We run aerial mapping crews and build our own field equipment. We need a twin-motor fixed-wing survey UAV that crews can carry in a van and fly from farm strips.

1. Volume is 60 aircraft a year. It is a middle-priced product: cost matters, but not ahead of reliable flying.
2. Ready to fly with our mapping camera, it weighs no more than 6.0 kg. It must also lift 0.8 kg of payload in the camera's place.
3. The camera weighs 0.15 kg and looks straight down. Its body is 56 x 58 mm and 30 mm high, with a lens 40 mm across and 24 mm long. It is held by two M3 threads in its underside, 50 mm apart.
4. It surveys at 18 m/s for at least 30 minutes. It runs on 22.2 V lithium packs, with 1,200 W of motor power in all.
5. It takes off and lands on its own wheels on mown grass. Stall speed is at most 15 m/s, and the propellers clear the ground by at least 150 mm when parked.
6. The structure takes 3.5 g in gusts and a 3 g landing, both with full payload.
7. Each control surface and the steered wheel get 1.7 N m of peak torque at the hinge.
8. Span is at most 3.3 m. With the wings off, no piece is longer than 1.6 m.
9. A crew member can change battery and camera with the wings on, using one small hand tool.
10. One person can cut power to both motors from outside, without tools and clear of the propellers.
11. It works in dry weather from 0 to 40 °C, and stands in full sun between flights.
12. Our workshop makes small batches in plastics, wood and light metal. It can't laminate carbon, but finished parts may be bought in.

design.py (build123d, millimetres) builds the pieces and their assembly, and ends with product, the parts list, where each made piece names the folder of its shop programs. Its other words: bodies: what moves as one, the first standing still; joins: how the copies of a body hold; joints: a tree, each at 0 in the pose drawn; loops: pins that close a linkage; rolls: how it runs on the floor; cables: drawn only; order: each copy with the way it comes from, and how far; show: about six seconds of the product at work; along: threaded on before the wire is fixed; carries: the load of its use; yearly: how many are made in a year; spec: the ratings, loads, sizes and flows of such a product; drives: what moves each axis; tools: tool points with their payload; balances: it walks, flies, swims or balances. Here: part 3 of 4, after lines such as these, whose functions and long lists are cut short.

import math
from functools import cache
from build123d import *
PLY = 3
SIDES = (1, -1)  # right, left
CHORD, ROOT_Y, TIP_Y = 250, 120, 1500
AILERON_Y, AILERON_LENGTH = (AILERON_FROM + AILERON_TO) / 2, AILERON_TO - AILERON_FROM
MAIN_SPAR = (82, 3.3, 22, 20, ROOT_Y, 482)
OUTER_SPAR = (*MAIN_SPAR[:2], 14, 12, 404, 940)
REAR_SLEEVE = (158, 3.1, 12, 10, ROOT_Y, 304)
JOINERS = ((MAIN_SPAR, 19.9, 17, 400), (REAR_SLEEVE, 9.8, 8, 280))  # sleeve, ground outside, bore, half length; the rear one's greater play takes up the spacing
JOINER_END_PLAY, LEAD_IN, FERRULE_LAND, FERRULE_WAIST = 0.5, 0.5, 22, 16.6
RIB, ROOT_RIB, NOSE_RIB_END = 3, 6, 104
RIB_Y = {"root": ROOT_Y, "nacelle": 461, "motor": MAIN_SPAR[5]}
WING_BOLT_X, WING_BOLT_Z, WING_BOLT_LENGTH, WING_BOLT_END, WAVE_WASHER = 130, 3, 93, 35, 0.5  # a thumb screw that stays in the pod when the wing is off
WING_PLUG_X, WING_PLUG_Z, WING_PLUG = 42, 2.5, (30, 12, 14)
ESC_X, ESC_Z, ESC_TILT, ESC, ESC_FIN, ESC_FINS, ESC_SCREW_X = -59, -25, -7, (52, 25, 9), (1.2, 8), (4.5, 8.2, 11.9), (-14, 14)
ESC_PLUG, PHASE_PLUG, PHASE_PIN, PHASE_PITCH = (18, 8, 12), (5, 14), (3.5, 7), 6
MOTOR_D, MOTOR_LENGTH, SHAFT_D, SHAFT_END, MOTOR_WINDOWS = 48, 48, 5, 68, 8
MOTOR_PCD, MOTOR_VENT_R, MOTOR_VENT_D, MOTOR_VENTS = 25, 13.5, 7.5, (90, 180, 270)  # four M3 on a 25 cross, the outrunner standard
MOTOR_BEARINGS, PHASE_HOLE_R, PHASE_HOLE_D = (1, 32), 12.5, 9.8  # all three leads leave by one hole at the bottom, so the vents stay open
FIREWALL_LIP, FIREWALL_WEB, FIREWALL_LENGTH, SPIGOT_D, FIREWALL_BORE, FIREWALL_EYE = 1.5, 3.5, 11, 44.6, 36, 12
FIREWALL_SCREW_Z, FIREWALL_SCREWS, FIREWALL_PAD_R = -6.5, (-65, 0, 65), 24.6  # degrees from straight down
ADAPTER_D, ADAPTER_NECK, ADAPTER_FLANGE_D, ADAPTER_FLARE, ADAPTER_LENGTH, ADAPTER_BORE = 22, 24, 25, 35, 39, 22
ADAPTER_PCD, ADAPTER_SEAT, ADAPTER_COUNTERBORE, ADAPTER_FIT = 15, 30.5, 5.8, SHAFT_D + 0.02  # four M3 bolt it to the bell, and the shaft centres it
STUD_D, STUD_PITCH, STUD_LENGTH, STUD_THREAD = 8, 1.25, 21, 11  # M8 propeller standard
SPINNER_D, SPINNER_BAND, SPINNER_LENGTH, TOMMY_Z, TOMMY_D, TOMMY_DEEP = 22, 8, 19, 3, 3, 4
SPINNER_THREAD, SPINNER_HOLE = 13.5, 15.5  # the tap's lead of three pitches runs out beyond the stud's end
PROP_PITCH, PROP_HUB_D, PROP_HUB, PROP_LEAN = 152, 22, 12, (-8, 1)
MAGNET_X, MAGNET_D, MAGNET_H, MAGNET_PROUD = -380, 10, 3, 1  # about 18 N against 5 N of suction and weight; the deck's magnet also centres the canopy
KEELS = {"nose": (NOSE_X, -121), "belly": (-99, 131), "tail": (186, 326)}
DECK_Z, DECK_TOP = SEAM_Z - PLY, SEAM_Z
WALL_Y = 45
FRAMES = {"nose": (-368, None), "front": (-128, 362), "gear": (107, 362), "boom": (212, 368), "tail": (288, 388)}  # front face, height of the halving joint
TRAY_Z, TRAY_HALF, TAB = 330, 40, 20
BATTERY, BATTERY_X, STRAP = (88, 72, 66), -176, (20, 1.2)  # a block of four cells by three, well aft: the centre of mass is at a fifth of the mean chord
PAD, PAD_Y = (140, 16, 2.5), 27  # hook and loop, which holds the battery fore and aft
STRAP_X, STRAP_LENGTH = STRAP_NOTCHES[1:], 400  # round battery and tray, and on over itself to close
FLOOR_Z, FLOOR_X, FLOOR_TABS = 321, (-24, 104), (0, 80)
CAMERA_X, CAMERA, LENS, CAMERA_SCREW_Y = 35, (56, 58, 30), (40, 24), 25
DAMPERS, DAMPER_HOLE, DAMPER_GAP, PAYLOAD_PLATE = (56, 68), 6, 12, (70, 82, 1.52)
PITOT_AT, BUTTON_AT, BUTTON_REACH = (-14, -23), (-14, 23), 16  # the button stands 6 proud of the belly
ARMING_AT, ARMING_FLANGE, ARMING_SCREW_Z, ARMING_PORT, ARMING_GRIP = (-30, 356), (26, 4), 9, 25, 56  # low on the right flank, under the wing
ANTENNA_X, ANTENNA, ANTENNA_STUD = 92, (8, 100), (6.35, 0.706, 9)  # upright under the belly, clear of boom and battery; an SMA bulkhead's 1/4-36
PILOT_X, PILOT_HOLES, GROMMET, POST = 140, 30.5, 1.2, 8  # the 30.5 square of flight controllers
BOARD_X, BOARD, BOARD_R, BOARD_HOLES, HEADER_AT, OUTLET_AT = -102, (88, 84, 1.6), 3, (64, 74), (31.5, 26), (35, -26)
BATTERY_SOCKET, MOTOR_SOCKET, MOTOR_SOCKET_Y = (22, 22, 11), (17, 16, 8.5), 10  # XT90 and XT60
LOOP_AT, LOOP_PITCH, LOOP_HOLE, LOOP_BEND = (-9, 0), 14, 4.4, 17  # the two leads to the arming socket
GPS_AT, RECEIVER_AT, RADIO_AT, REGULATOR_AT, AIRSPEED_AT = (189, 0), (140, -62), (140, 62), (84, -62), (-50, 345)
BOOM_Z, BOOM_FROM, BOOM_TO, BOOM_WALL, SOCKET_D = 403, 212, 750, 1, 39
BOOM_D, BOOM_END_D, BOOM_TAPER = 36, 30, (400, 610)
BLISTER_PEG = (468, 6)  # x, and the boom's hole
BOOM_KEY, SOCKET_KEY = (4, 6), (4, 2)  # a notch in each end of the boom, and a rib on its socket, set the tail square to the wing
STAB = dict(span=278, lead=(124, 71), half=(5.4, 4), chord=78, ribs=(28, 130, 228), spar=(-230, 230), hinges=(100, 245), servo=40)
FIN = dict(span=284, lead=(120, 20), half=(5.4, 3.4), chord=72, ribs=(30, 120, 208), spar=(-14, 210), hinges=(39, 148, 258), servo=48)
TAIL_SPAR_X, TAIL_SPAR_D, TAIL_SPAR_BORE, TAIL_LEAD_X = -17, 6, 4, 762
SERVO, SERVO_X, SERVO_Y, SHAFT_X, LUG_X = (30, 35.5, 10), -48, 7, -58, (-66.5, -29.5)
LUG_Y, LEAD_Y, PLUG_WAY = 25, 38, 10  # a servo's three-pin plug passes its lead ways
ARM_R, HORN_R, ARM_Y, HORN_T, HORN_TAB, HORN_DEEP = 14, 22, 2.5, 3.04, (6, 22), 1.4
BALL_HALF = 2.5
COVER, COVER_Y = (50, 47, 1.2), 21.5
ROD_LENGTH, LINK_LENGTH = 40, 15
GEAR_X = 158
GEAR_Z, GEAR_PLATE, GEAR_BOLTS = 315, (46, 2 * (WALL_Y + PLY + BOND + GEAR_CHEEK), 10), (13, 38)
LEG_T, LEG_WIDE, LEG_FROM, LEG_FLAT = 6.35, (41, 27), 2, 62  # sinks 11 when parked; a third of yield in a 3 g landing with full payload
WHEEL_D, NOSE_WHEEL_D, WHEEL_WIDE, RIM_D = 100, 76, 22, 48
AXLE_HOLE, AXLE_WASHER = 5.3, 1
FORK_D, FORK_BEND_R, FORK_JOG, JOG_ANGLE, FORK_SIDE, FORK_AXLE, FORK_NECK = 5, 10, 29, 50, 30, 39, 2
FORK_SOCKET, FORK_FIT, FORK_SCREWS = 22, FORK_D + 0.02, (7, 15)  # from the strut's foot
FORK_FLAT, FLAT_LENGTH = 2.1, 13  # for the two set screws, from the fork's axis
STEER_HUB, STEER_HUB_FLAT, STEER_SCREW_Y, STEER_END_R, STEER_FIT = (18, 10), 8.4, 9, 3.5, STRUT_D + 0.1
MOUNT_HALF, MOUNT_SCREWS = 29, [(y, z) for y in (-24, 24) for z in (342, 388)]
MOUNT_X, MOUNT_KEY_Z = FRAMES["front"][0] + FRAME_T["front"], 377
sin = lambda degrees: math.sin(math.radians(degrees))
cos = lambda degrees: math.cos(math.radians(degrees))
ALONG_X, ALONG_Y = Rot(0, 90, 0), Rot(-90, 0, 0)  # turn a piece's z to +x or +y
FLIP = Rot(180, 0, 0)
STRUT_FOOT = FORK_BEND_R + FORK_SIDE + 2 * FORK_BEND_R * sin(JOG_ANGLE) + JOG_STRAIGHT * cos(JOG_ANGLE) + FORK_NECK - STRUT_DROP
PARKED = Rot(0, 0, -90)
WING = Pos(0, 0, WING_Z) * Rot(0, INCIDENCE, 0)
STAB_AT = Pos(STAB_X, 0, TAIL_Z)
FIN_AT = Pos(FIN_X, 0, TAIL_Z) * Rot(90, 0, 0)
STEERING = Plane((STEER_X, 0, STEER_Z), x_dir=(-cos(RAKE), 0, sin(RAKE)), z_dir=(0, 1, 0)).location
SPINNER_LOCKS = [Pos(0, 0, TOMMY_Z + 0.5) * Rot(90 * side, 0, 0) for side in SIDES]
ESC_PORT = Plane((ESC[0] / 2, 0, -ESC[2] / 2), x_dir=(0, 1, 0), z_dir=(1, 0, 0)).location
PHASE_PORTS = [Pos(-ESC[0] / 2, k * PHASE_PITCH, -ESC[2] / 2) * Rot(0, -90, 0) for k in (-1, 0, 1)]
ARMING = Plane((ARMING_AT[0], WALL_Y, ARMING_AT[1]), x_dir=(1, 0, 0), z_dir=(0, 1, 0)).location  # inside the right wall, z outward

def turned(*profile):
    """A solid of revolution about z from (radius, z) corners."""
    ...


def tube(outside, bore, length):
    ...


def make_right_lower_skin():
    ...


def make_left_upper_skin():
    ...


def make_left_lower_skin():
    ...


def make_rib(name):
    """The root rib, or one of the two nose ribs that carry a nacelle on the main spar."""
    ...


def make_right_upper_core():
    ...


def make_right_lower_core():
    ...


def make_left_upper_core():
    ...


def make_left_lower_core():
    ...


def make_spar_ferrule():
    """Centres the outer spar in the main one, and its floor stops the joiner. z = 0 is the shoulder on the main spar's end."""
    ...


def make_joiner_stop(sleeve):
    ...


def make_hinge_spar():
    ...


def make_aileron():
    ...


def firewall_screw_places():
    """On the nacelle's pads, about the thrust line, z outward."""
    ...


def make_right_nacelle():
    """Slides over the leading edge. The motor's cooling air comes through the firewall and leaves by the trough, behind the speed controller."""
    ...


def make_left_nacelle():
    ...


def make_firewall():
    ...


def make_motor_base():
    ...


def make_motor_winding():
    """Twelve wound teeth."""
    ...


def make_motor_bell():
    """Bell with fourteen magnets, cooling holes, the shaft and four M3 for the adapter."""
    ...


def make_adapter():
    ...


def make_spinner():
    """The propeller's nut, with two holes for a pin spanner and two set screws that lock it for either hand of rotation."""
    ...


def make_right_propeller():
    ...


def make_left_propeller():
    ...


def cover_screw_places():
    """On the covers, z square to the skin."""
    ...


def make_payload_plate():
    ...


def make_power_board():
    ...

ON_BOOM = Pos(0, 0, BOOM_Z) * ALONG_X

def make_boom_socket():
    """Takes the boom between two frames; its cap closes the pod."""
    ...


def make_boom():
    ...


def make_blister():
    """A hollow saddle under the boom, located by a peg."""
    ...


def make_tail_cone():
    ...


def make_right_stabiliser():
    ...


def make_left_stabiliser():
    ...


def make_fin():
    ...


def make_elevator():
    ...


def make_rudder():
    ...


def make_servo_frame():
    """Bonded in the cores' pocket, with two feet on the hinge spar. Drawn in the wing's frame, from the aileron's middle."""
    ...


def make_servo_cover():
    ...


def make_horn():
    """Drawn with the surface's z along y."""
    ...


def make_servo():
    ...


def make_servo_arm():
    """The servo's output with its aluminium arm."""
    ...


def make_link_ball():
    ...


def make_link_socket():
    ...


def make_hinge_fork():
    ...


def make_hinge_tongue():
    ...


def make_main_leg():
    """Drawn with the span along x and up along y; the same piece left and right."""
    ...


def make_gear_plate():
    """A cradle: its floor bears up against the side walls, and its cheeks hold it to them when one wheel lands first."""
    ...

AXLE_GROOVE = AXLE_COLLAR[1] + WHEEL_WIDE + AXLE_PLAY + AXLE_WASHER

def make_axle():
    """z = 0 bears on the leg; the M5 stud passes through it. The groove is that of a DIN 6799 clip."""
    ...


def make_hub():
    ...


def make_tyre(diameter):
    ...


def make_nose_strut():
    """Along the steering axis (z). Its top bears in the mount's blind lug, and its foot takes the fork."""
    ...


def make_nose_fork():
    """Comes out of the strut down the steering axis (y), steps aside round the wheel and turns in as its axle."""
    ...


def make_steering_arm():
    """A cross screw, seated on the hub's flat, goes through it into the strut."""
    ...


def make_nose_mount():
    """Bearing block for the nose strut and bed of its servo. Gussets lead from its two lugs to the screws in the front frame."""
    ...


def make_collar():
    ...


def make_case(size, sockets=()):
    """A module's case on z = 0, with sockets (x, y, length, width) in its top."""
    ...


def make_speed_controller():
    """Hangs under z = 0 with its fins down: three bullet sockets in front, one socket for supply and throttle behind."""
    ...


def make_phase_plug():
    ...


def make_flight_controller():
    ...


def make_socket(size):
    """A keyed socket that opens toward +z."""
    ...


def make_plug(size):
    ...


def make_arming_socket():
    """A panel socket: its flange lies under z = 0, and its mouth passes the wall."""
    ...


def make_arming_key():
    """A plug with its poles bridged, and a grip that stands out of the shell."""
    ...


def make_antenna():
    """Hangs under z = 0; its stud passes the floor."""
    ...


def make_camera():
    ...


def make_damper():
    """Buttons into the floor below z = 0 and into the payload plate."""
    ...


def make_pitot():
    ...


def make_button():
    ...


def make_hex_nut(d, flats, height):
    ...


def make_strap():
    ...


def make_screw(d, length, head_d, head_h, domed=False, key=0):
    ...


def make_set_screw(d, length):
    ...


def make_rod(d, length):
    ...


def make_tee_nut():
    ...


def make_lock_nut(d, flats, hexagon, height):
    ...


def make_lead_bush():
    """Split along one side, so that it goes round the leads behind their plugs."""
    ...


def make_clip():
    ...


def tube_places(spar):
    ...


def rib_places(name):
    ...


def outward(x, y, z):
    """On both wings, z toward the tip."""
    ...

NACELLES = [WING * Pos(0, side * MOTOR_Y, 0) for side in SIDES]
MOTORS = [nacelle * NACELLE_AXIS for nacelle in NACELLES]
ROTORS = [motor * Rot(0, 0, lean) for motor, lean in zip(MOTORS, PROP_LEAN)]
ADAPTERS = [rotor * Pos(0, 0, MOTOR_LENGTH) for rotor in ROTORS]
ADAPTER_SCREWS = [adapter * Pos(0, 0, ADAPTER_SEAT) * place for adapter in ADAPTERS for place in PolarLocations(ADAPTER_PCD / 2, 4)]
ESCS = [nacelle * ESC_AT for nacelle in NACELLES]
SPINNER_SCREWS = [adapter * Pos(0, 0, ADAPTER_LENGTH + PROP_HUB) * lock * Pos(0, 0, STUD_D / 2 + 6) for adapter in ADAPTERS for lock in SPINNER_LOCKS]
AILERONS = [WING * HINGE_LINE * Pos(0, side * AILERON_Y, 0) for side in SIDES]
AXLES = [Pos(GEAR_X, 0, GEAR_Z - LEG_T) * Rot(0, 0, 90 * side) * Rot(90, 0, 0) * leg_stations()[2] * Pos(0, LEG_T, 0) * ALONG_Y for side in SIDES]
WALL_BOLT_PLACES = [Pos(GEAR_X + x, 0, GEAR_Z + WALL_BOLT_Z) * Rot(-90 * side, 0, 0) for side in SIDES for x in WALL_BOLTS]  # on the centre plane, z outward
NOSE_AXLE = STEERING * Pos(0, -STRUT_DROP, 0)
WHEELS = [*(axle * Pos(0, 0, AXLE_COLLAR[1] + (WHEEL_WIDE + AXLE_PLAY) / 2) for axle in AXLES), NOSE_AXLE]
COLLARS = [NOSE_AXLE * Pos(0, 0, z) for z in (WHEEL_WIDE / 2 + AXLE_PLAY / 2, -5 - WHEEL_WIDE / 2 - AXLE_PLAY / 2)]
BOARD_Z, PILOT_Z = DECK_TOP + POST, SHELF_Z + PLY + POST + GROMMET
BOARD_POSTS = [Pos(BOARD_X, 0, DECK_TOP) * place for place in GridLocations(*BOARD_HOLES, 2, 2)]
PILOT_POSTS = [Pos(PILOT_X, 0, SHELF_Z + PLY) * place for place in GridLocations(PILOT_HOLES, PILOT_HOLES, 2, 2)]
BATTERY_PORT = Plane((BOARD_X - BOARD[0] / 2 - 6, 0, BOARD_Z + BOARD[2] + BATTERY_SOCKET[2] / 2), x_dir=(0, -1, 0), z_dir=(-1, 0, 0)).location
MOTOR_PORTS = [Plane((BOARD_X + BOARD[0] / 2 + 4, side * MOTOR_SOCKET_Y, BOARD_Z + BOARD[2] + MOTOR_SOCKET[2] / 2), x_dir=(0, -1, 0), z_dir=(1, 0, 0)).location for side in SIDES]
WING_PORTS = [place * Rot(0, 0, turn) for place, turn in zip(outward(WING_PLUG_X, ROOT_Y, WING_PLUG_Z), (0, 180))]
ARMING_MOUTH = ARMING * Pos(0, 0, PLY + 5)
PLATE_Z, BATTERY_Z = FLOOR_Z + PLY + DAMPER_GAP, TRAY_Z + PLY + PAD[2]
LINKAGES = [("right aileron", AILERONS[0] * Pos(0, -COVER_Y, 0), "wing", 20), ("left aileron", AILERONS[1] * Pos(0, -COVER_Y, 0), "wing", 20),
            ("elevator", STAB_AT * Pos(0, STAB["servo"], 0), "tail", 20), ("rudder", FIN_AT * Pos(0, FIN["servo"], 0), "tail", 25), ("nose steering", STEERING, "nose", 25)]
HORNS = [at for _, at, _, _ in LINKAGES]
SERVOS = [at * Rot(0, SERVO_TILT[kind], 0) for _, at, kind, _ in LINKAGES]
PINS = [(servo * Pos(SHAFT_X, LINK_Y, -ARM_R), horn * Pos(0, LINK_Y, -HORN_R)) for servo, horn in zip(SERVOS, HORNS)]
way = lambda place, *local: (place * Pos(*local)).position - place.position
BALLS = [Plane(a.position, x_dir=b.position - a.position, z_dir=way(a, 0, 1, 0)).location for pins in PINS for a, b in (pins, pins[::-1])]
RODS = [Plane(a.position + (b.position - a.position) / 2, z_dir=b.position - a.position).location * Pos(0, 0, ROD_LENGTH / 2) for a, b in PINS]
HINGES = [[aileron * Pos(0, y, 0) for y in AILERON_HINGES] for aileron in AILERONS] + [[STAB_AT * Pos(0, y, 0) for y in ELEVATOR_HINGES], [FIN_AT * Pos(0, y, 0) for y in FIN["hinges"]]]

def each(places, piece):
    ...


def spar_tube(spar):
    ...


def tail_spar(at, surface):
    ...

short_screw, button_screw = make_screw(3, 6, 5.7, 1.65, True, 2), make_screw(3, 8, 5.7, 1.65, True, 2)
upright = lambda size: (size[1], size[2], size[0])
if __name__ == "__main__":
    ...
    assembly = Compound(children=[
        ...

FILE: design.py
        PARKED * WING * make_right_lower_skin(),  # Right lower skin-1
        PARKED * WING * make_left_upper_skin(),  # Left upper skin-1
        PARKED * WING * make_left_lower_skin(),  # Left lower skin-1
        PARKED * WING * make_right_upper_core(),  # Right upper core-1
        PARKED * WING * make_right_lower_core(),  # Right lower core-1
        PARKED * WING * make_left_upper_core(),  # Left upper core-1
        PARKED * WING * make_left_lower_core(),  # Left lower core-1
        *each(rib_places("root"), make_rib("root")),  # Root rib
        *each(rib_places("nacelle"), make_rib("nacelle")),  # Nacelle rib
        *each(rib_places("motor"), make_rib("motor")),  # Motor rib
        *each(tube_places(MAIN_SPAR), spar_tube(MAIN_SPAR)),  # Main spar
        *each(tube_places(OUTER_SPAR), spar_tube(OUTER_SPAR)),  # Outer spar
        *each(tube_places(REAR_SLEEVE), spar_tube(REAR_SLEEVE)),  # Rear sleeve
        *each(outward(MAIN_SPAR[0], MAIN_SPAR[5], MAIN_SPAR[1]), make_spar_ferrule()),  # Spar ferrule
        *each(outward(REAR_SLEEVE[0], JOINERS[1][3] + JOINER_END_PLAY, REAR_SLEEVE[1]), make_joiner_stop(REAR_SLEEVE)),  # Rear stop
        *each(AILERONS, make_hinge_spar()),  # Hinge spar
        *each(outward(WING_BOLT_X, ROOT_Y + ROOT_RIB, WING_BOLT_Z), make_tee_nut()),  # Tee nut
        *each(WING_PORTS, make_plug(WING_PLUG)),  # Wing plug
        *each(WING_PORTS, make_socket(WING_PLUG)),  # Wing socket
        *each(AILERONS, make_aileron()),  # Aileron
        *each([WING * Pos(0, side * AILERON_Y, 0) for side in SIDES], make_servo_frame()),  # Servo frame

        PARKED * NACELLES[0] * make_right_nacelle(),  # Right nacelle-1
        PARKED * NACELLES[1] * make_left_nacelle(),  # Left nacelle-1
        *each(ESCS, make_speed_controller()),  # Speed controller
        *each([esc * Pos(x, 0, -ESC[2]) * FLIP for esc in ESCS for x in ESC_SCREW_X], make_screw(2.9, 16, 5.5, 2.4, True)),  # Controller screw
        *each([esc * ESC_PORT for esc in ESCS], make_plug(ESC_PLUG)),  # Controller plug
        *each([esc * port for esc in ESCS for port in PHASE_PORTS], make_phase_plug()),  # Phase plug
        *each(MOTORS, make_firewall()),  # Firewall
        *each([motor * place for motor in MOTORS for place in firewall_screw_places()], short_screw),  # Firewall screw
        *each([motor * place * Pos(0, 0, -FIREWALL_WEB) * FLIP for motor in MOTORS for place in PolarLocations(MOTOR_PCD / 2, 4, 45)], make_screw(3, 8, 5.5, 3, key=2.5)),  # Motor screw
        *each(MOTORS, make_motor_base()),  # Motor base
        *each(MOTORS, make_motor_winding()),  # Motor winding
        *each([motor * Pos(0, 0, z) for motor in MOTORS for z in MOTOR_BEARINGS], tube(13, 7.7, 4)),  # Bearing outer ring
        *each([motor * Pos(0, 0, z) for motor in MOTORS for z in MOTOR_BEARINGS], tube(7.6, SHAFT_D, 4)),  # Bearing inner ring
        *each(ROTORS, make_motor_bell()),  # Motor bell
        *each([rotor * Pos(0, 0, MOTOR_BEARINGS[0] - 0.65) for rotor in ROTORS], make_clip()),  # Motor clip
        *each([motor * Pos(PHASE_HOLE_R, 0, -FIREWALL_WEB) for motor in MOTORS], make_lead_bush()),  # Lead bush
        *each(ADAPTERS, make_adapter()),  # Adapter
        *each(ADAPTER_SCREWS, make_screw(3, 35, 5.5, 3, key=2.5)),  # Adapter screw
        PARKED * ADAPTERS[0] * Pos(0, 0, ADAPTER_LENGTH) * make_right_propeller(),  # Right propeller-1
        PARKED * ADAPTERS[1] * Pos(0, 0, ADAPTER_LENGTH) * make_left_propeller(),  # Left propeller-1

        *each([adapter * Pos(0, 0, ADAPTER_LENGTH + PROP_HUB) for adapter in ADAPTERS], make_spinner()),  # Spinner
        *each(SPINNER_SCREWS, make_set_screw(3, 6)),  # Spinner screw

        PARKED * make_boom_socket(),  # Boom socket-1
        PARKED * ON_BOOM * make_boom(),  # Boom-1
        PARKED * make_blister(),  # Blister-1
        PARKED * make_tail_cone(),  # Tail cone-1
        PARKED * tail_spar(STAB_AT, STAB),  # Stabiliser spar-1
        PARKED * tail_spar(FIN_AT, FIN),  # Fin spar-1
        PARKED * STAB_AT * make_right_stabiliser(),  # Right stabiliser-1
        PARKED * STAB_AT * make_left_stabiliser(),  # Left stabiliser-1
        PARKED * FIN_AT * make_fin(),  # Fin-1
        PARKED * STAB_AT * make_elevator(),  # Elevator-1
        PARKED * FIN_AT * make_rudder(),  # Rudder-1

        *each(sum(HINGES, []), make_hinge_fork()),  # Hinge fork
        *each(sum(HINGES, []), make_hinge_tongue()),  # Hinge tongue
        *each(SERVOS, make_servo()),  # Servo
        *each(SERVOS, make_servo_arm()),  # Servo arm
        *each([servo * Pos(0, 0, -SERVO[2] / 2 - COVER[2]) for servo in SERVOS], make_servo_cover()),  # Servo cover
        *each([servo * Pos(x, LUG_Y, -SERVO[2] / 2 - COVER[2]) * FLIP for servo in SERVOS for x in LUG_X], make_screw(2.2, 9.5, 4.2, 1.8, True)),  # Servo screw
        *each([horn * Pos(0, ARM_Y + HORN_T, 0) * Rot(90, 0, 0) for horn in HORNS[:4]], make_horn()),  # Horn
        *each(BALLS, make_link_ball()),  # Link ball
        *each(BALLS, make_link_socket()),  # Link socket
        *each([ball * Pos(0, 0, BALL_HALF) for ball in BALLS], make_screw(2, 8, 3.8, 2, key=1.5)),  # Link screw
        *each(RODS, make_rod(2, ROD_LENGTH)),  # Pushrod
        *each([ball * Pos(LINK_LENGTH, 0, 0) * ALONG_X for ball in BALLS], make_hex_nut(2, 4, 1.6)),  # Pushrod nut

        PARKED * Pos(GEAR_X, 0, GEAR_Z) * make_gear_plate(),  # Gear plate-1
        *each([place * Pos(0, 0, GEAR_PLATE[1] / 2) for place in WALL_BOLT_PLACES], make_screw(4, 14, 7.6, 2.2, True, 2.5)),  # Gear bolt
        *each([place * Pos(0, 0, WALL_Y) * FLIP for place in WALL_BOLT_PLACES], tube(9, 4.3, 0.8)),  # Gear washer
        *each([place * Pos(0, 0, WALL_Y - 0.8) * FLIP for place in WALL_BOLT_PLACES], make_lock_nut(4, 7, 3.2, 5)),  # Gear nut
        *each([Pos(GEAR_X, 0, GEAR_Z - LEG_T) * Rot(0, 0, 90 * side) * Rot(90, 0, 0) for side in SIDES], make_main_leg()),  # Main leg
        *each([Pos(GEAR_X, side * y, GEAR_Z - LEG_T) * FLIP for side in SIDES for y in GEAR_BOLTS], make_screw(5, 16, 9.5, 2.75, True, 3)),  # Leg screw
        *each(AXLES, make_axle()),  # Axle
        *each([axle * Pos(0, 0, -LEG_T) * FLIP for axle in AXLES], make_lock_nut(5, 8, 4.7, 6.2)),  # Axle nut
        *each([axle * Pos(0, 0, AXLE_GROOVE - AXLE_WASHER) for axle in AXLES], tube(10, 5.3, AXLE_WASHER)),  # Axle washer
        *each([axle * Pos(0, 0, AXLE_GROOVE + 0.05) for axle in AXLES], make_clip()),  # Axle clip
        *each(WHEELS, make_hub()),  # Hub
        *each(WHEELS[:2], make_tyre(WHEEL_D)),  # Main tyre
        PARKED * WHEELS[2] * make_tyre(NOSE_WHEEL_D),  # Nose tyre-1
        PARKED * make_nose_mount(),  # Nose mount-1
        *each([Pos(MOUNT_X, y, z) * Rot(0, -90, 0) for y, z in MOUNT_SCREWS], turned((2, 0), (2.5, 0), (2.5, -6), (2, -6))),  # Mount insert
        *each([Pos(FRAMES["front"][0], y, z) * Rot(0, -90, 0) for y, z in MOUNT_SCREWS], make_screw(4, 12, 7.6, 2.2, True, 2.5)),  # Mount screw
        PARKED * STEERING * ALONG_Y * make_nose_strut(),  # Nose strut-1
        PARKED * STEERING * make_nose_fork(),  # Nose fork-1
        *each([STEERING * Pos(FORK_FLAT + 4, STRUT_FOOT + y, 0) * ALONG_X for y in FORK_SCREWS], make_set_screw(3, 4)),  # Fork screw
        PARKED * STEERING * Pos(0, ARM_Y, 0) * ALONG_Y * make_steering_arm(),  # Steering arm-1
        *each(COLLARS, make_collar()),  # Collar
        PARKED * STEERING * Pos(STEER_HUB_FLAT, STEER_SCREW_Y, 0) * ALONG_X * make_screw(3, 12, 5.5, 3, key=2.5),  # Steering screw-1
        *each([collar * Pos(FORK_D / 2 + 3, 0, 2.5) * ALONG_X for collar in COLLARS], make_set_screw(3, 3)),  # Collar screw

        *each([Pos(BATTERY_X + (BATTERY[0] - PAD[0]) / 2, side * PAD_Y, TRAY_Z + PLY) for side in SIDES], make_case(PAD)),  # Battery pad
        PARKED * Pos(BATTERY_X, 0, BATTERY_Z) * make_case(BATTERY),  # Battery-1
        *each([Pos(x, 0, TRAY_Z) for x in STRAP_X], make_strap()),  # Strap
        PARKED * Pos(BOARD_X, 0, BOARD_Z) * make_power_board(),  # Power board-1
        PARKED * BATTERY_PORT * make_socket(upright(BATTERY_SOCKET)),  # Battery socket-1
        PARKED * BATTERY_PORT * make_plug(upright(BATTERY_SOCKET)),  # Battery plug-1
        *each(MOTOR_PORTS, make_socket(upright(MOTOR_SOCKET))),  # Motor socket
        *each(MOTOR_PORTS, make_plug(upright(MOTOR_SOCKET))),  # Motor plug
        PARKED * ARMING * make_arming_socket(),  # Arming socket-1
        *each([ARMING * Pos(0, side * ARMING_SCREW_Z, PLY) for side in SIDES], button_screw),  # Arming screw
        PARKED * ARMING_MOUTH * make_arming_key(),  # Arming key-1
        PARKED * Pos(*REGULATOR_AT, DECK_TOP) * make_case((44, 22, 12), [(-17, 0, 7, 10), (17, 0, 7, 10)]),  # Servo regulator-1
        *each(BOARD_POSTS + PILOT_POSTS, make_hex_nut(3, 5.5, POST)),  # Board post
        *each([place * Pos(0, 0, -PLY) * FLIP for place in BOARD_POSTS + PILOT_POSTS] + [place * Pos(0, 0, POST + BOARD[2]) for place in BOARD_POSTS], short_screw),  # Post screw
        *each([place * Pos(0, 0, POST + BOARD[2] + 2 * GROMMET) for place in PILOT_POSTS], button_screw),  # Pilot screw
        PARKED * Pos(PILOT_X, 0, PILOT_Z) * make_flight_controller(),  # Flight controller-1
        PARKED * Pos(*GPS_AT, DECK_TOP) * make_case((32, 32, 10), [(-10, 0, 4, 10)]),  # Satellite receiver-1
        PARKED * Pos(*RECEIVER_AT, DECK_TOP) * make_case((40, 22, 9), [(-15, 0, 4, 10)]),  # Control receiver-1
        PARKED * Pos(*RADIO_AT, DECK_TOP) * make_case((44, 22, 10), [(-17, 0, 4, 10)]),  # Telemetry radio-1
        PARKED * Pos(ANTENNA_X, 0, FLOOR_Z) * make_antenna(),  # Antenna-1
        PARKED * Pos(ANTENNA_X, 0, FLOOR_Z + PLY) * make_hex_nut(ANTENNA_STUD[0], 8, 2),  # Antenna nut-1
        PARKED * Pos(AIRSPEED_AT[0], -WALL_Y, AIRSPEED_AT[1]) * ALONG_Y * make_case((22, 16, 10), [(6, 0, 4, 8)]),  # Airspeed sensor-1
        PARKED * Pos(*PITOT_AT, FLOOR_Z) * make_pitot(),  # Pitot probe-1
        PARKED * Pos(*BUTTON_AT, FLOOR_Z) * FLIP * make_button(),  # Safety button-1
        PARKED * Pos(*BUTTON_AT, FLOOR_Z) * FLIP * make_hex_nut(7, 10, 2),  # Button nut-1
        *each([Pos(CAMERA_X, 0, FLOOR_Z + PLY) * place for place in GridLocations(*DAMPERS, 2, 2)], make_damper()),  # Damper
        PARKED * Pos(CAMERA_X, 0, PLATE_Z) * make_payload_plate(),  # Payload plate-1
        PARKED * Pos(CAMERA_X, 0, PLATE_Z + PAYLOAD_PLATE[2]) * make_camera(),  # Camera-1
        *each([Pos(CAMERA_X, side * CAMERA_SCREW_Y, PLATE_Z) * FLIP for side in SIDES], short_screw),  # Camera screw
    ])


# ---------------------------------------------------------------- product

def copies(name, *numbers):
    return [f"{name}-{n}" for n in numbers]


def made(name, material, finish):
    return {name: {"folder": name.lower().replace(" ", "_"), "material": material, "finish": finish}}


def bought(what, finish, material, grams, **more):
    return {"bought": what, "finish": finish, "material": material, "grams": grams, **more}


def thread(d, pitch, start, end, male=False):
    return {"male": male, "d": d, "pitch": pitch, "from": list(start), "to": list(end)}


def carbon_tube(outside, bore, length, fit=""):
    return bought(f"carbon tube {outside:g} x {bore:g} x {length:g}{fit}", BLACK, "carbon fibre", round(math.pi / 4 * (outside**2 - bore**2) * length * 0.00155))


NAVY, WHITE, BLACK, RED = "#101f33 paint", "#f2f2ee paint", "black plastic", "#a01824 paint"  # the wings are white, to stay cooler in the sun
RIBS = [f"{name.capitalize()} rib" for name in RIB_Y]
CORES = [f"{hand} {half} core" for hand in ("Right", "Left") for half in ("upper", "lower")]
KEEL_STRIPS = [f"{name.capitalize()} keel" for name in KEELS]
POD_FRAMES = [f"{name.capitalize()} frame" for name in FRAMES]
SERVO_RATED, SERVO_PEAK, SERVO_SPEED = 0.35, 1.08, 545  # N m, degrees a second
SERVO_NAME = f"slim wing servo 10 x 30 x 35.5, 7.4 V, {SERVO_PEAK} N m, with aluminium arm"
MOTOR_NAME = "outrunner motor 48 x 48, 12 teeth and 14 magnets, 500 rpm/V, 22.2 V 600 W, 5 mm shaft in two 695 bearings, bell tapped for a bolt-on adapter"
HINGE_NAME, LINK_NAME, WHEEL_NAME = "nylon hinge point 3 mm", "ball link M2", "model aircraft wheel, nylon hub with rubber tyre"

pieces = {}
for names, material, finish in (
        (["Right shell", "Left shell", "Canopy", "Rear cover", "Servo cover"], "ASA", NAVY),
        (["Right upper skin", "Right lower skin", "Left upper skin", "Left lower skin"], "ASA", WHITE),
        (["Right fairing", "Left fairing", "Right nacelle", "Left nacelle", "Boom socket", "Blister", "Tail cone", "Right stabiliser", "Left stabiliser", "Fin", "Elevator", "Rudder"], "PA12", NAVY),
        (["Front bridge", "Rear bridge", "Canopy block", "Servo frame", "Nose mount", "Spar ferrule", *KEEL_STRIPS], "PA12", "grey plastic"),
        (CORES, "foam", "white plastic"),  # rigid closed-cell structural foam, 150 kg/m3
        ([*RIBS, *POD_FRAMES, "Side wall", "Battery tray", "Payload floor", "Avionics shelf", "Deck", "Rear stop"], "plywood", "plywood"),
        (["Hinge spar"], "spruce", "#5c2c30 paint"), (["Aileron"], "cedar", WHITE), (["Main leg"], "aluminium 7075-T6", NAVY), (["Firewall"], "aluminium 6061-T6", "red anodised aluminium"),
        (["Adapter", "Spinner", "Horn", "Gear plate", "Steering arm", "Payload plate"], "aluminium 6061-T6", "aluminium"),
        (["Axle"], "alloy steel 42CrMo4", "zinc steel"), (["Nose strut"], "aluminium 7075-T6", "black anodised aluminium"), (["Nose fork"], "spring steel", "blackened steel"), (["Power board"], "FR4", "green plastic")):
    for name in names:
        pieces |= made(name, material, finish)
pieces["Firewall"]["threads"] = [thread(3, 0.5, place.position - way(place, 0, 0, FIREWALL_PAD_R - SPIGOT_D / 2), place.position - way(place, 0, 0, FIREWALL_PAD_R - FIREWALL_BORE / 2)) for place in firewall_screw_places()]
pieces["Adapter"]["threads"] = [thread(STUD_D, STUD_PITCH, (0, 0, ADAPTER_LENGTH + STUD_LENGTH), (0, 0, ADAPTER_LENGTH + STUD_LENGTH - STUD_THREAD), True)]
pieces["Spinner"]["threads"] = [thread(STUD_D, STUD_PITCH, (0, 0, 0), (0, 0, SPINNER_THREAD)), *(thread(3, 0.5, *(lock.position + way(lock, 0, 0, d / 2) for d in (SPINNER_D, STUD_D))) for lock in SPINNER_LOCKS)]
pieces |= {
    **{name: carbon_tube(outside, bore, 2 * half, ", outside ground to +0/-0.03, ends chamfered") for name, (_, outside, bore, half) in zip(("Main joiner", "Rear joiner"), JOINERS)},
    **{name: carbon_tube(spar[2], spar[3], spar[5] - spar[4], ", wrapped on a ground mandrel, bore +0.05/-0") for name, spar in (("Main spar", MAIN_SPAR), ("Rear sleeve", REAR_SLEEVE))},
    "Outer spar": carbon_tube(OUTER_SPAR[2], OUTER_SPAR[3], OUTER_SPAR[5] - OUTER_SPAR[4]),
    **{name: carbon_tube(TAIL_SPAR_D, TAIL_SPAR_BORE, surface["spar"][1] - surface["spar"][0]) for name, surface in (("Stabiliser spar", STAB), ("Fin spar", FIN))},
    "Boom": bought(f"tapered carbon tail boom {BOOM_D} to {BOOM_END_D} x {BOOM_TO - BOOM_FROM}, wall {BOOM_WALL}, painted, with a {BLISTER_PEG[1]} mm hole and a {BOOM_KEY[0]} mm notch in each end", NAVY, "carbon fibre", 84),
    "Motor base": bought(MOTOR_NAME, RED, "aluminium", 32, threads=[thread(3, 0.5, place.position, place.position + (0, 0, 6)) for place in PolarLocations(MOTOR_PCD / 2, 4, 45)]),
    "Motor winding": bought(MOTOR_NAME, "copper", "copper", 110),
    "Motor bell": bought(MOTOR_NAME, RED, "steel", 85, threads=[thread(3, 0.5, place.position + (0, 0, MOTOR_LENGTH), place.position + (0, 0, 43)) for place in PolarLocations(ADAPTER_PCD / 2, 4)]),
    **{name: bought(MOTOR_NAME, "steel", "steel", grams) for name, grams in (("Bearing outer ring", 1.7), ("Bearing inner ring", 0.7), ("Motor clip", 0.1))},
    "Lead bush": bought(f"split rubber lead bush for a {PHASE_HOLE_D} hole", "black rubber", "rubber", 0.2),
    "Right propeller": bought("carbon propeller 12 x 6, clockwise seen from behind", "#3a3c40 plastic", "carbon fibre", 24),
    "Left propeller": bought("carbon propeller 12 x 6, counter-clockwise seen from behind", "#3a3c40 plastic", "carbon fibre", 24),
    "Speed controller": bought("brushless speed controller 22.2 V 60 A with finned heat sink and sockets", "aluminium", "aluminium", 45),
    "Controller plug": bought("speed controller plug, 2 x 60 A and 2 signal pins", "yellow plastic", "PA6", 3),
    "Phase plug": bought("3.5 mm bullet plug, 60 A, sleeved", BLACK, "brass", 1),
    "Servo regulator": bought("servo regulator 22.2 V to 7.4 V, 15 A continuous and 20 A peak", "aluminium", "aluminium", 30),
    "Arming socket": bought("XT90 panel socket, 90 A", "yellow plastic", "PA6", 10, threads=[thread(3, 0.5, (0, side * ARMING_SCREW_Z, 0), (0, side * ARMING_SCREW_Z, -ARMING_FLANGE[1])) for side in SIDES]),
    "Arming key": bought("XT90-S anti-spark loop key with grip, 90 A", "red plastic", "PA6", 14),
    "Battery pad": bought(f"self-adhesive hook-and-loop tape {PAD[1]} x {PAD[0]}, both halves", "black fabric", "fabric", 2.5),
    "Stud retainer": bought("push-on retaining washer for a 4 mm shaft", "blackened steel", "spring steel", 0.2),
    "Servo": bought(SERVO_NAME, BLACK, "aluminium", 24),
    "Servo arm": bought(SERVO_NAME, "brass", "aluminium", 2, threads=[thread(2, 0.4, (SHAFT_X, ARM_Y + HORN_T, -ARM_R), (SHAFT_X, ARM_Y, -ARM_R))]),
    "Hinge fork": bought(HINGE_NAME, "#7a3a38 plastic", "PA6", 0.2), "Hinge tongue": bought(HINGE_NAME, "#7a3a38 plastic", "PA6", 0.2),
    "Link ball": bought(LINK_NAME, "brass", "brass", 0.4),
    "Link socket": bought(LINK_NAME, BLACK, "PA6", 0.3, threads=[thread(2, 0.4, (LINK_LENGTH, 0, 0), (5, 0, 0))]),
    "Hub": bought(WHEEL_NAME, "#55524e plastic", "PA6", 16),
    "Main tyre": bought(WHEEL_NAME, "black rubber", "rubber", 34), "Nose tyre": bought(WHEEL_NAME, "black rubber", "rubber", 18),
    "Collar": bought("wheel collar 5 mm", "brass", "brass", 3, threads=[thread(3, 0.5, (5.5, 0, 2.5), (2.5, 0, 2.5))]),
    "Battery": bought("lithium-ion pack 6S2P of 21700 cells, 22.2 V 9 Ah 90 A, with fuse, protection board and thermistor", "blue plastic", "plastic", 900),
    "Strap": bought(f"hook-and-loop strap {STRAP[0]} x {STRAP_LENGTH}", "black fabric", "fabric", 5, flexible=True),
    "Battery socket": bought("XT90 board socket, 90 A", "yellow plastic", "PA6", 8), "Battery plug": bought("XT90-S anti-spark plug, 90 A", "yellow plastic", "PA6", 8),
    "Motor socket": bought("XT60 board socket, 60 A", "yellow plastic", "PA6", 4), "Motor plug": bought("XT60 plug, 60 A", "yellow plastic", "PA6", 4),
    "Wing socket": bought("wing socket, 2 x 60 A and 5 signal pins", "green plastic", "PA6", 7), "Wing plug": bought("wing plug, 2 x 60 A and 5 signal pins", "green plastic", "PA6", 7),
    "Flight controller": bought("flight controller 5 V with gyros, barometer, buzzer, a 7.4 V 20 A servo rail and a separate payload port, on silicone grommets in a 30.5 mm pattern", "white plastic", "FR4", 25),
    "Satellite receiver": bought("satellite receiver with compass, 5 V", BLACK, "plastic", 14),
    "Control receiver": bought("2.4 GHz control receiver, 5 V", BLACK, "plastic", 10),
    "Telemetry radio": bought("telemetry radio, 5 V", "blue plastic", "plastic", 14),
    "Antenna": bought(f"915 MHz whip antenna {ANTENNA[0]} x {ANTENNA[1]}, needing no ground plane, with SMA bulkhead stud", BLACK, "plastic", 8, threads=[thread(*ANTENNA_STUD[:2], (0, 0, ANTENNA_STUD[2]), (0, 0, 0), True)]),
    "Antenna nut": bought("SMA bulkhead nut 1/4-36", "brass", "brass", 0.4, threads=[thread(*ANTENNA_STUD[:2], (0, 0, 0), (0, 0, 2))]),
    "Airspeed sensor": bought("differential pressure sensor, 5 V", BLACK, "plastic", 5),
    "Pitot probe": bought("pitot-static probe, angled", "aluminium", "aluminium", 5),
    "Safety button": bought("push button with M7 x 0.75 bushing", "red plastic", "plastic", 3, threads=[thread(7, 0.75, (0, 0, 3), (0, 0, -PLY), True)]),
    "Button nut": bought("panel nut M7 x 0.75", "zinc steel", "brass", 0.6, threads=[thread(7, 0.75, (0, 0, 0), (0, 0, 2))]),
    "Camera": bought("mapping camera, 7.4 V", BLACK, "aluminium", 150, threads=[thread(3, 0.5, (0, side * CAMERA_SCREW_Y, 0), (0, side * CAMERA_SCREW_Y, 6)) for side in SIDES]),
    "Damper": bought("gimbal damper ball for 6 mm holes", "blue rubber", "silicone", 1.5),
    "Board post": bought("hexagon spacer M3 x 8, tapped through", "brass", "brass", 1.3, threads=[thread(3, 0.5, (0, 0, 0), (0, 0, POST))]),
    "Spinner screw": bought("set screw M3 x 6 with a nylon tip, which spares the stud's thread", "blackened steel", "steel", 0.2, threads=[thread(3, 0.5, (0, 0, 0), (0, 0, -6), True)]),
    "Tee nut": bought("tee nut M4", "zinc steel", "steel", 1.6, threads=[thread(4, 0.7, (0, 0, 1), (0, 0, 0.5 - ROOT_RIB))]),
    "Cover screw": {"bought": "ISO7380 M3x6", "finish": "stainless steel"},
    **{name: {"bought": size, "finish": "blackened steel"} for name, size in (("Firewall screw", "ISO7380 M3x6"), ("Leg screw", "ISO7380 M5x16"), ("Controller screw", "TAPPING 2.9x16"), ("Servo screw", "TAPPING 2.2x9.5"))},
    **{name: {"bought": size} for name, size in (
        ("Post screw", "ISO7380 M3x6"), ("Camera screw", "ISO7380 M3x6"), ("Mount screw", "ISO7380 M4x12"), ("Pilot screw", "ISO7380 M3x8"), ("Motor screw", "ISO4762 M3x8"), ("Link screw", "ISO4762 M2x8"),
        ("Gear bolt", "ISO7380 M4x14"), ("Gear washer", "ISO7089 M4"), ("Gear nut", "ISO10511 M4"), ("Arming screw", "ISO7380 M3x8"), ("Fork screw", "ISO4026 M3x4"), ("Mount insert", "INSERT M4x6"),
        ("Adapter screw", "ISO4762 M3x35"), ("Steering screw", "ISO4762 M3x12"), ("Collar screw", "ISO4026 M3x3"), ("Pushrod nut", "ISO4032 M2"), ("Pushrod", f"ROD M2x{ROD_LENGTH}"), ("Axle nut", "ISO7040 M5"),
        ("Wing stud", f"ROD M4x{WING_BOLT_LENGTH}"), ("Wing nut", "DIN466 M4"), ("Wing washer", "DIN137 M4"), ("Axle washer", "ISO7089 M5"), ("Axle clip", "DIN6799 3.2"),
        ("Insert", "INSERT M3x4"), ("Magnet", f"MAGNET {MAGNET_D}x{MAGNET_H}"))},
}

# Every screw in metal is set with thread-lock, which has no join of its own
bodies, joints, loops, drives, joins = {"airframe": []}, [], [], [], []
HANDS = ("Right", "Left")
HINGE_NUMBERS = [range(1 + sum(map(len, HINGES[:k])), 1 + sum(map(len, HINGES[:k + 1]))) for k in range(len(HINGES))]


def join(how, first, *others):
    joins.extend([first, other, how] for other in others)


def parked(point):
    """A point or a direction of the aircraft, as it stands."""
    return [round(v, 4) for v in (PARKED * Pos(point)).position]


def hinge(name, on, place, local_axis, members, reach=None):
    bodies[name] = members
    joints.append({"name": name, "type": "hinge", "on": on, "moves": name, "at": parked(place.position), "axis": parked(way(place, *local_axis)), **({"range": [-reach, reach]} if reach else {})})


def put(names, source=None, travel=30, **more):
    return {"put": [names] if isinstance(names, str) else names, **({"from": parked(source), "travel": travel} if source else {}), **more}


def led_in(names, *moves):
    """A step whose way, from its place outward, has corners."""
    return put(names, path=[parked(move) for move in moves])


def group(name, *steps):
    return {"group": name, "steps": list(steps)}


for n, (hand, rotor) in enumerate(zip(HANDS, ROTORS), 1):
    pair = 2 * n - 1, 2 * n
    hinge(f"{hand.lower()} propeller", "airframe", rotor, (0, 0, 1), [f"Motor bell-{n}", f"Motor clip-{n}", f"Adapter-{n}", f"{hand} propeller-1", f"Spinner-{n}",
          *copies("Adapter screw", *range(4 * n - 3, 4 * n + 1)), *copies("Spinner screw", *pair), *copies("Bearing inner ring", *pair)])
    drives.append({"joint": f"{hand.lower()} propeller", "by": [f"Motor winding-{n}", f"Motor bell-{n}"], "rated": 0.55, "peak": 0.8, "speed": 54000})
    hinge(f"{hand.lower()} wheel", "airframe", WHEELS[n - 1], (0, 0, SIDES[n - 1]), [f"Hub-{n}", f"Main tyre-{n}"])
    join("press", f"Firewall-{n}", f"Lead bush-{n}")
    join("snap", f"Axle clip-{n}", f"Axle-{n}")

SURFACES = ["Aileron-1", "Aileron-2", "Elevator-1", "Rudder-1"]
for n, ((name, at, _, reach), servo, (arm_pin, horn_pin)) in enumerate(zip(LINKAGES, SERVOS, PINS), 1):
    if n <= len(SURFACES):
        tongues = copies("Hinge tongue", *HINGE_NUMBERS[n - 1])
        members = [SURFACES[n - 1], f"Horn-{n}", *tongues]
        join("glue", *members)
    else:
        members = ["Nose strut-1", "Nose fork-1", *copies("Fork screw", 1, 2), "Steering arm-1", "Steering screw-1", *copies("Collar", 1, 2), *copies("Collar screw", 1, 2)]
    hinge(name, "airframe", at, (0, 1, 0), [*members, f"Link ball-{2 * n}", f"Link screw-{2 * n}"], reach)
    hinge(f"{name} servo", "airframe", servo * Pos(SHAFT_X, 0, 0), (0, 1, 0), [f"Servo arm-{n}", f"Link ball-{2 * n - 1}", f"Link screw-{2 * n - 1}"])
    hinge(f"{name} pushrod", f"{name} servo", arm_pin, (0, 1, 0), [f"Pushrod-{n}", *copies("Link socket", 2 * n - 1, 2 * n), *copies("Pushrod nut", 2 * n - 1, 2 * n)])
    loops.append({"between": [f"{name} pushrod", name], "at": parked(horn_pin.position), "axis": parked(way(at, 0, 1, 0))})
    drives.append({"joint": name, "by": [f"Servo-{n}", f"Servo arm-{n}"], "rated": round(SERVO_RATED * HORN_R / ARM_R, 2), "peak": round(SERVO_PEAK * HORN_R / ARM_R, 2),
                   "speed": round(SERVO_SPEED * ARM_R / HORN_R)})
hinge("nose wheel", "nose steering", NOSE_AXLE, (0, 0, 1), ["Hub-3", "Nose tyre-1"])

UP, DOWN, AFT, FORE, RIGHT, LEFT = (0, 0, 1), (0, 0, -1), (1, 0, 0), (-1, 0, 0), (0, 1, 0), (0, -1, 0)


def hung_surface(n):
    """A control surface with its horn and hinges, then pushed into the fixed surface."""
    at, name = HORNS[n - 1], LINKAGES[n - 1][0]
    hinges = copies("Hinge tongue", *HINGE_NUMBERS[n - 1]) + copies("Hinge fork", *HINGE_NUMBERS[n - 1])
    return [group(name, put(SURFACES[n - 1]), put(f"Horn-{n}", way(at, 0, 0, -1), 15), put(hinges, way(at, -1, 0, 0), 15)), put(f"@{name}", way(at, 1, 0, 0), 30)]


def fitted_servo(n):
    """Servo, cover and pushrod."""
    servo, name, pair = SERVOS[n - 1], f"{LINKAGES[n - 1][0]} pushrod", (2 * n - 1, 2 * n)
    out, beside, rod = way(servo, 0, 0, -1), way(servo, 0, 1, 0), way(BALLS[2 * n - 2], 1, 0, 0)
    return [put([f"Servo-{n}", f"Servo arm-{n}"], out, 25), put(f"Servo cover-{n}", out, 20), put(copies("Servo screw", *pair), out, 15),
            group(name, put(f"Pushrod-{n}"), *(put(names, rod * sign, 15) for k, sign in zip(pair, (-1, 1)) for names in (f"Pushrod nut-{k}", [f"Link socket-{k}", f"Link ball-{k}"]))),
            put(f"@{name}", out, 20), put(copies("Link screw", *pair), beside, 12)]


def wing_panel(n):
    hand, side, motor, pair = HANDS[n - 1], SIDES[n - 1], MOTORS[n - 1], (2 * n - 1, 2 * n)
    upper, lower, upper_core, lower_core, nacelle = (f"{hand} {name}-1" for name in ("upper skin", "lower skin", "upper core", "lower core", "nacelle"))
    root_rib, *nose_ribs = (f"{name}-{n}" for name in RIBS)
    main, outer, ferrule, sleeve, web, esc = (f"{name}-{n}" for name in ("Main spar", "Outer spar", "Spar ferrule", "Rear sleeve", "Hinge spar", "Speed controller"))
    phase_plugs, four = copies("Phase plug", 3 * n - 2, 3 * n - 1, 3 * n), range(4 * n - 3, 4 * n + 1)
    tip, root, fore, aft, up, down = (0, side, 0), (0, -side, 0), way(WING, *FORE), way(WING, *AFT), way(WING, *UP), way(WING, *DOWN)
    for skin, core in ((upper, upper_core), (lower, lower_core)):
        join("glue", skin, core, root_rib, *nose_ribs, web, nacelle)
        join("glue", core, main, outer, sleeve, web, root_rib, *nose_ribs, f"Servo frame-{n}")
    join("glue", upper, lower)
    join("glue", upper_core, lower_core)
    join("glue", nacelle, *nose_ribs)
    join("glue", main, root_rib, nose_ribs[0], ferrule)  # both sleeves set with the joiners in them, which makes them parallel
    join("glue", ferrule, outer, nose_ribs[1])
    join("glue", sleeve, root_rib, f"Rear stop-{n}")
    join("glue", web, root_rib, f"Servo frame-{n}", *copies("Hinge fork", *HINGE_NUMBERS[n - 1]))
    join("glue", f"Wing plug-{n}", root_rib)
    join("press", f"Tee nut-{n}", root_rib)  # its prongs bite into the rib
    join("press", esc, f"Controller plug-{n}", *phase_plugs)  # held by their spring contacts
    return group(
        f"{hand.lower()} wing", put(lower_core),
        group(f"{hand.lower()} spar", put(main), put(ferrule, tip, 90), put(outer, tip, 90), put(nose_ribs[1], tip, 470), put(nose_ribs[0], root, 360)), put(f"@{hand.lower()} spar", up),
        group(f"{hand.lower()} rear sleeve", put(sleeve), put(f"Rear stop-{n}", tip, 30)), put(f"@{hand.lower()} rear sleeve", up),
        put(upper_core, up),  # the leads are laid in before it
        group(f"{hand.lower()} root rib", put(root_rib), put(f"Tee nut-{n}", tip, 10), put(f"Wing plug-{n}", root, 20)), put(f"@{hand.lower()} root rib", root, 30),
        put(f"Servo frame-{n}", down), put(web, aft), put(lower, down), put(upper, up), put(nacelle, fore, 110),
        *hung_surface(n), *fitted_servo(n),
        put(esc, way(ESCS[n - 1], *DOWN)), put(copies("Controller screw", *pair), way(ESCS[n - 1], *DOWN), 20),
        led_in(f"Controller plug-{n}", way(ESCS[n - 1], 7, 0, 0), way(ESCS[n - 1], 0, 0, -30)),
        put(phase_plugs, way(ESCS[n - 1], *FORE), 8),  # on the motor's leads: fingers guide them home from the trough as the motor goes in
        group(f"{hand.lower()} motor", put([*(f"Motor {part}-{n}" for part in ("base", "winding", "bell", "clip")), *copies("Bearing outer ring", *pair), *copies("Bearing inner ring", *pair)]),
              put(f"Firewall-{n}", aft, 20), put(copies("Motor screw", *four), aft, 20), put(f"Lead bush-{n}", aft, 15), put(f"Adapter-{n}", fore), put(copies("Adapter screw", *four), fore, 70)),
        put(f"@{hand.lower()} motor", fore), *(put(f"Firewall screw-{3 * n - 2 + k}", way(motor * place, 0, 0, 1), 10) for k, place in enumerate(firewall_screw_places())))


WALLS, SHELLS = copies("Side wall", 1, 2), ["Right shell-1", "Left shell-1"]
frames, keels = [f"{name}-1" for name in POD_FRAMES], [f"{name}-1" for name in KEEL_STRIPS]

for wall, shell, hand, n in zip(WALLS, SHELLS, HANDS, (1, 2)):
    join("glue", wall, *frames[1:], "Payload floor-1", "Avionics shelf-1", "Gear plate-1", "Deck-1", f"{hand} fairing-1")
    join("glue", shell, *frames, *keels, "Deck-1", "Boom socket-1", f"{hand} fairing-1")
    join("glue", f"{hand} fairing-1", f"Wing socket-{n}")  # the bond sets with the wing on, which lines the socket up with its plug
    join("glue", f"{hand} stabiliser-1", "Tail cone-1", "Stabiliser spar-1", *copies("Hinge fork", *HINGE_NUMBERS[2][4 - 2 * n:6 - 2 * n]))
    join("solder", "Power board-1", f"Motor socket-{n}")
    join("press", f"Motor plug-{n}", f"Motor socket-{n}")  # held by its spring contacts
    join("glue", f"Wing stud-{n}", f"Wing nut-{n}")  # epoxy in the thread makes them one thumb screw
    join("press", f"Wing stud-{n}", f"Stud retainer-{n}")
    join("glue", f"Battery pad-{n}", "Battery tray-1", "Battery-1")  # one half sticks to each, and the halves peel apart
    join("tie", f"Strap-{n}", "Battery-1", "Battery tray-1")  # closed by hook and loop
join("glue", *SHELLS)
for keel, notched in zip(keels, (frames[:2], frames[2:3], frames[3:])):
    join("glue", keel, *notched)
join("glue", "Battery tray-1", *frames[:2])
join("glue", "Deck-1", *frames, "Front bridge-1", "Rear bridge-1", "Magnet-1")
join("glue", "Deck-1", "Satellite receiver-1", "Control receiver-1", "Telemetry radio-1", "Servo regulator-1")  # double-sided tape
join("glue", "Canopy block-1", "Canopy-1", "Magnet-2")
join("magnet", "Magnet-1", "Magnet-2")
# The knurled inserts are melted in, not pressed cold
join("press", "Front bridge-1", *copies("Insert", 1, 2))
join("press", "Rear bridge-1", *copies("Insert", 3, 4))
join("press", "Nose mount-1", *copies("Mount insert", 1, 2, 3, 4))
join("glue", "Boom socket-1", *frames[3:], "Boom-1")
join("glue", "Boom-1", "Tail cone-1", "Blister-1")
join("glue", "Tail cone-1", "Stabiliser spar-1", "Fin spar-1", "Fin-1")
join("glue", "Fin-1", "Fin spar-1", *copies("Hinge fork", *HINGE_NUMBERS[3]))
join("glue", "Payload floor-1", "Pitot probe-1")
join("glue", WALLS[1], "Airspeed sensor-1")  # double-sided tape
join("solder", "Power board-1", "Battery socket-1")
for plug, socket in (("Battery plug-1", "Battery socket-1"), ("Arming key-1", "Arming socket-1")):
    join("press", plug, socket)  # held by its spring contacts
for damper in copies("Damper", 1, 2, 3, 4):
    join("snap", damper, "Payload floor-1", "Payload plate-1")

order = [
    group("floor", put("Payload floor-1"), put(copies("Damper", 1, 2, 3, 4), UP, 10), put("Payload plate-1", UP, 10)),  # buttoned together on the bench, and left so
    group("shelf", put("Avionics shelf-1"), put(copies("Board post", 5, 6, 7, 8), UP, 10), put(copies("Post screw", 5, 6, 7, 8), DOWN, 10)),
    put(WALLS[0]), put(["@floor", "@shelf"], LEFT, 10), put(WALLS[1], LEFT, 10), put(frames[1:], DOWN, 100), put("Gear plate-1", DOWN, 60),
    *(step for bolts, out, back in (((1, 2, 3), RIGHT, LEFT), ((4, 5, 6), LEFT, RIGHT)) for step in (
        put(copies("Gear bolt", *bolts), out, 20), put(copies("Gear washer", *bolts), back, 10), put(copies("Gear nut", *bolts), back, 10))),
    put("Battery tray-1", FORE, 10), put(frames[0], FORE, 10), put("Airspeed sensor-1", UP, 80), put(keels, DOWN, 120),
    group("deck", put("Deck-1"), put("Magnet-1", UP, 10), put(copies("Board post", 1, 2, 3, 4), UP, 10), put(copies("Post screw", 1, 2, 3, 4), DOWN, 10)),
    put("@deck", UP, 40), put(SHELLS[0], RIGHT, 100), put(SHELLS[1], LEFT, 100),
    *(step for n, (hand, out) in enumerate(zip(HANDS, (RIGHT, LEFT)), 1) for step in (put(f"{hand} fairing-1", out, 60), put(f"Wing socket-{n}", out, 20))),
    put("Boom socket-1", AFT, 140), put("Boom-1", AFT, 140),
    put("Blister-1", DOWN),
    group("tail", put("Tail cone-1"), put("Stabiliser spar-1", RIGHT, 260), put("Fin spar-1", UP, 50), put("Right stabiliser-1", RIGHT, 240), put("Left stabiliser-1", LEFT, 240), put("Fin-1", UP, 210),
          *hung_surface(3), *hung_surface(4), *fitted_servo(3), *fitted_servo(4)),
    put("@tail", AFT, 100),
    *(step for name, first in (("Front bridge", 1), ("Rear bridge", 3)) for step in (
        group(name.lower(), put(f"{name}-1"), *(put(f"Insert-{n}", way(cover_screw_places()[n - 1], *UP), 10) for n in (first, first + 1))), put(f"@{name.lower()}", UP, 40))),
    # The pod's bonding is done: the gear, boards and wings that follow come out again the way they went in
    group("nose mount", put("Nose mount-1"), put(copies("Mount insert", 1, 2, 3, 4), FORE, 10), put("Steering arm-1", LEFT, 30), *fitted_servo(5)),
    led_in("@nose mount", (2, 0, 0), (0, 0, 20), (106, 0, 0), (20, 0, 150)), led_in(copies("Mount screw", 1, 2, 3, 4), (-40, 0, 0), (0, 0, 140)),
    put(copies("Main leg", 1, 2), DOWN), put(copies("Leg screw", 1, 2, 3, 4), DOWN, 15),
    *(step for n, axle in enumerate(AXLES, 1) for step in (put(f"Axle-{n}", way(axle, *UP), 15), put(f"Axle nut-{n}", way(axle, *DOWN), 10),
                                                           put([f"Hub-{n}", f"Main tyre-{n}"], way(axle, *UP)), put(f"Axle washer-{n}", way(axle, *UP), 10), put(f"Axle clip-{n}", way(axle, *FORE), 10))),
    group("nose leg", put("Nose strut-1"), put("Nose fork-1", way(STEERING, *LEFT)), put("Collar-1", LEFT, 45), put(["Hub-3", "Nose tyre-1"], LEFT, 45), put("Collar-2", LEFT, 15),
          put(copies("Fork screw", 1, 2) + copies("Collar screw", 1, 2), way(STEERING, *AFT), 8)),
    put("@nose leg", way(STEERING, *LEFT), 90), put("Steering screw-1", way(STEERING, *AFT), 60),
    put("Pitot probe-1", DOWN), put("Safety button-1", UP, 110), put("Button nut-1", DOWN, 20), put("Antenna-1", DOWN), put("Antenna nut-1", UP, 90),
    put("Flight controller-1", UP, 70), put(copies("Pilot screw", 1, 2, 3, 4), UP, 70),
    group("power board", put("Power board-1"), put(["Battery socket-1", *copies("Motor socket", 1, 2)], UP, 10)), led_in("@power board", (0, 0, 10), (-80, 0, 0), (0, 0, 60)), put(copies("Post screw", 9, 10, 11, 12), UP, 10),
    led_in("Arming socket-1", (0, -9, 0), (20, 0, 150)), put(copies("Arming screw", 1, 2), RIGHT, 50),
    led_in(copies("Motor plug", 1, 2), (55, 0, 0), (0, 0, 60)), put(["Satellite receiver-1", "Control receiver-1", "Telemetry radio-1", "Servo regulator-1"], UP),
    # The battery goes in before the wings: it keeps the bare pod on its nose wheel
    put(copies("Battery pad", 1, 2), UP, 5), led_in("Battery-1", (0, 0, 3), (-25, 0, 0), (0, 0, 100)), put(copies("Strap", 1, 2), in_place="threaded"),
    put(["Main joiner-1", "Rear joiner-1"], RIGHT, 540),
    *(step for n, (out, back) in enumerate(((RIGHT, LEFT), (LEFT, RIGHT)), 1) for step in (
        put(f"Wing stud-{n}", out, 100), put(f"Wing washer-{n}", back, 14), put(f"Wing nut-{n}", back, 14), put(f"Stud retainer-{n}", out, 14))),
    wing_panel(1), put("@right wing", RIGHT, 300), wing_panel(2), put("@left wing", LEFT, 300),  # each is drawn home by turning its thumb screw into the tee nut
    put("Camera-1", UP, 130), put(copies("Camera screw", 1, 2), DOWN, 40),  # it is changed so, with the wings on
    put("Battery plug-1", FORE, 10),
    put("Rear cover-1", UP, 70), group("canopy", put("Canopy-1"), put("Canopy block-1", DOWN), put("Magnet-2", DOWN, 10)), put("@canopy", UP, 70),
    *(put(f"Cover screw-{n}", way(place, *UP), 10) for n, place in enumerate(cover_screw_places(), 1)),
    put(["Right propeller-1", "Left propeller-1"], way(WING, *FORE)), put(copies("Spinner", 1, 2), way(WING, *FORE), 15),
    *(put(f"Spinner screw-{n}", way(place, *UP), 10) for n, place in enumerate(SPINNER_SCREWS, 1)),
    put("Arming key-1", RIGHT, 50),
]


def cable(d, colours, *points, frame=Pos(), ends=()):
    """One core of each colour, side by side, through points of a frame. At each point they run between the ways to its neighbours."""
    path = [(frame * Pos(point)).position for point in points] + [Vector(point) for point in ends]
    legs = [(b - a).normalized() for a, b in zip(path, path[1:])]
    headings = [(a + b).normalized() for a, b in zip(legs[:1] + legs, legs + legs[-1:])]
    sides, side = [], Vector(1, 0.6, 0.1)
    for heading in headings:
        side = (side - heading * side.dot(heading)).normalized()
        sides.append(side)
    radius = d / (2 * sin(180 / len(colours))) if len(colours) > 1 else 0
    for k, colour in enumerate(colours):
        angle = 360 * k / len(colours)
        through = [["airframe", parked(point + (side * cos(angle) + heading.cross(side) * sin(angle)) * radius), parked(heading)] for point, heading, side in zip(path, headings, sides)]
        cables.append({"d": d, "finish": f"{colour} rubber", "through": through})


def on_side(side, *points):
    return [(x, side * y, z) for x, y, z in points]


def servo_lead(n):
    """The last straight of a servo's lead, through its pocket."""
    return [(SERVOS[n - 1] * Pos(SERVO_X - SERVO[0] / 2 - x, LEAD_Y, -1.6)).position for x in (10, 0)]


def from_pilot(end, y):
    """Straight up out of the flight controller's front (-1), middle (0) or rear (1) socket."""
    return [(PILOT_X + 14 * end, y, PILOT_Z + z) for z in (8, 13)]


# Supply rails
#   22.2 V, 60 A at full throttle and 88 A for a moment: battery (12 AWG), XT90-S plug (the main switch), power board
#   22.2 V armed: from the board out to the arming key and back (12 AWG), the shunt, then for each wing a 50 A fuse, an XT60, the wing's socket and its speed controller (14 AWG)
#   7.4 V for the servos, 15 A and 20 A peak, against 12.5 A with all five stalled: armed rail, 10 A fuse, servo regulator, the flight controller's servo rail (16 AWG)
#   5 V, 2 A drawn: step-down on the board behind its own 3 A fuse, to the flight controller and from it to both receivers, the radio and the airspeed sensor
#   7.4 V for the camera, 2 A drawn: second step-down behind its own 2 A fuse, through the flight controller's payload port
# Stop: pulling the arming key, from outside and with no tool, cuts both motors and all servos. The safety button holds back their pulses as well
# Each motor: three phases from its speed controller (60 A), which senses the rotor by its back voltage and takes its throttle by the wing's signal lead
# Each servo: supply, ground and pulse in one lead, with its encoder and driver inside
# The servos' three-pin plugs, the signal plugs and the ties along the looms are left out
# No lead crosses a joint: the servos stand on the airframe and work by pushrods. None passes over the camera
PLUG_Z, ROOT_Z = BATTERY_PORT.position.Z, WING_PORTS[0].position.Z
# The battery's leads (x, z) lie in a loop under the canopy, which lets it go to its forward place
BATTERY_LEAD = ((-214, BATTERY_Z + BATTERY[2]), (-214, 409), (-217, 417), (-229, 438), (-224, 453), (-212, 458), (-199, 452), (-192, 437), (-186, 428),
                *((BATTERY_PORT.position.X - BATTERY_SOCKET[0] - reach, PLUG_Z) for reach in (2, 0)))
PLUG_IN, PLUG_OUT = ROOT_Y - WING_PLUG[2], ROOT_Y + WING_PLUG[2]
SERVO_CORES, DATA_CORES = ("brown", "red", "orange"), ("black", "red", "yellow", "green")
PHASE_ORDER = {1: ((0, 1, 2), 0), -1: ((0, 2, 1), 60)}  # each lead's socket, and the bundle's twist in its hole: two are swapped on the left, so that motor turns the other way
cables = []
for pole, colour in zip(SIDES, ("red", "black")):
    cable(4.5, [colour], *on_side(pole, *((x, 5, z) for x, z in BATTERY_LEAD)))
    x, y, pad = ARMING_AT[0] - 5.5 * pole, pole * LOOP_PITCH / 2, BOARD_X + LOOP_AT[0]
    cable(4.5, ["red"], (x, WALL_Y - 10, ARMING_AT[1]), (x, 32, ARMING_AT[1] + 0.3), (x - 2, 20, 364), (x - 10, 13, 383), (x - 30, y + 2, 397), (pad + 26, y, 398.5),
          *((pad + LOOP_BEND * (1 - cos(angle)), y, BOARD_Z - LOOP_BEND * sin(angle)) for angle in (90, 68, 45, 22, 8, 0)))
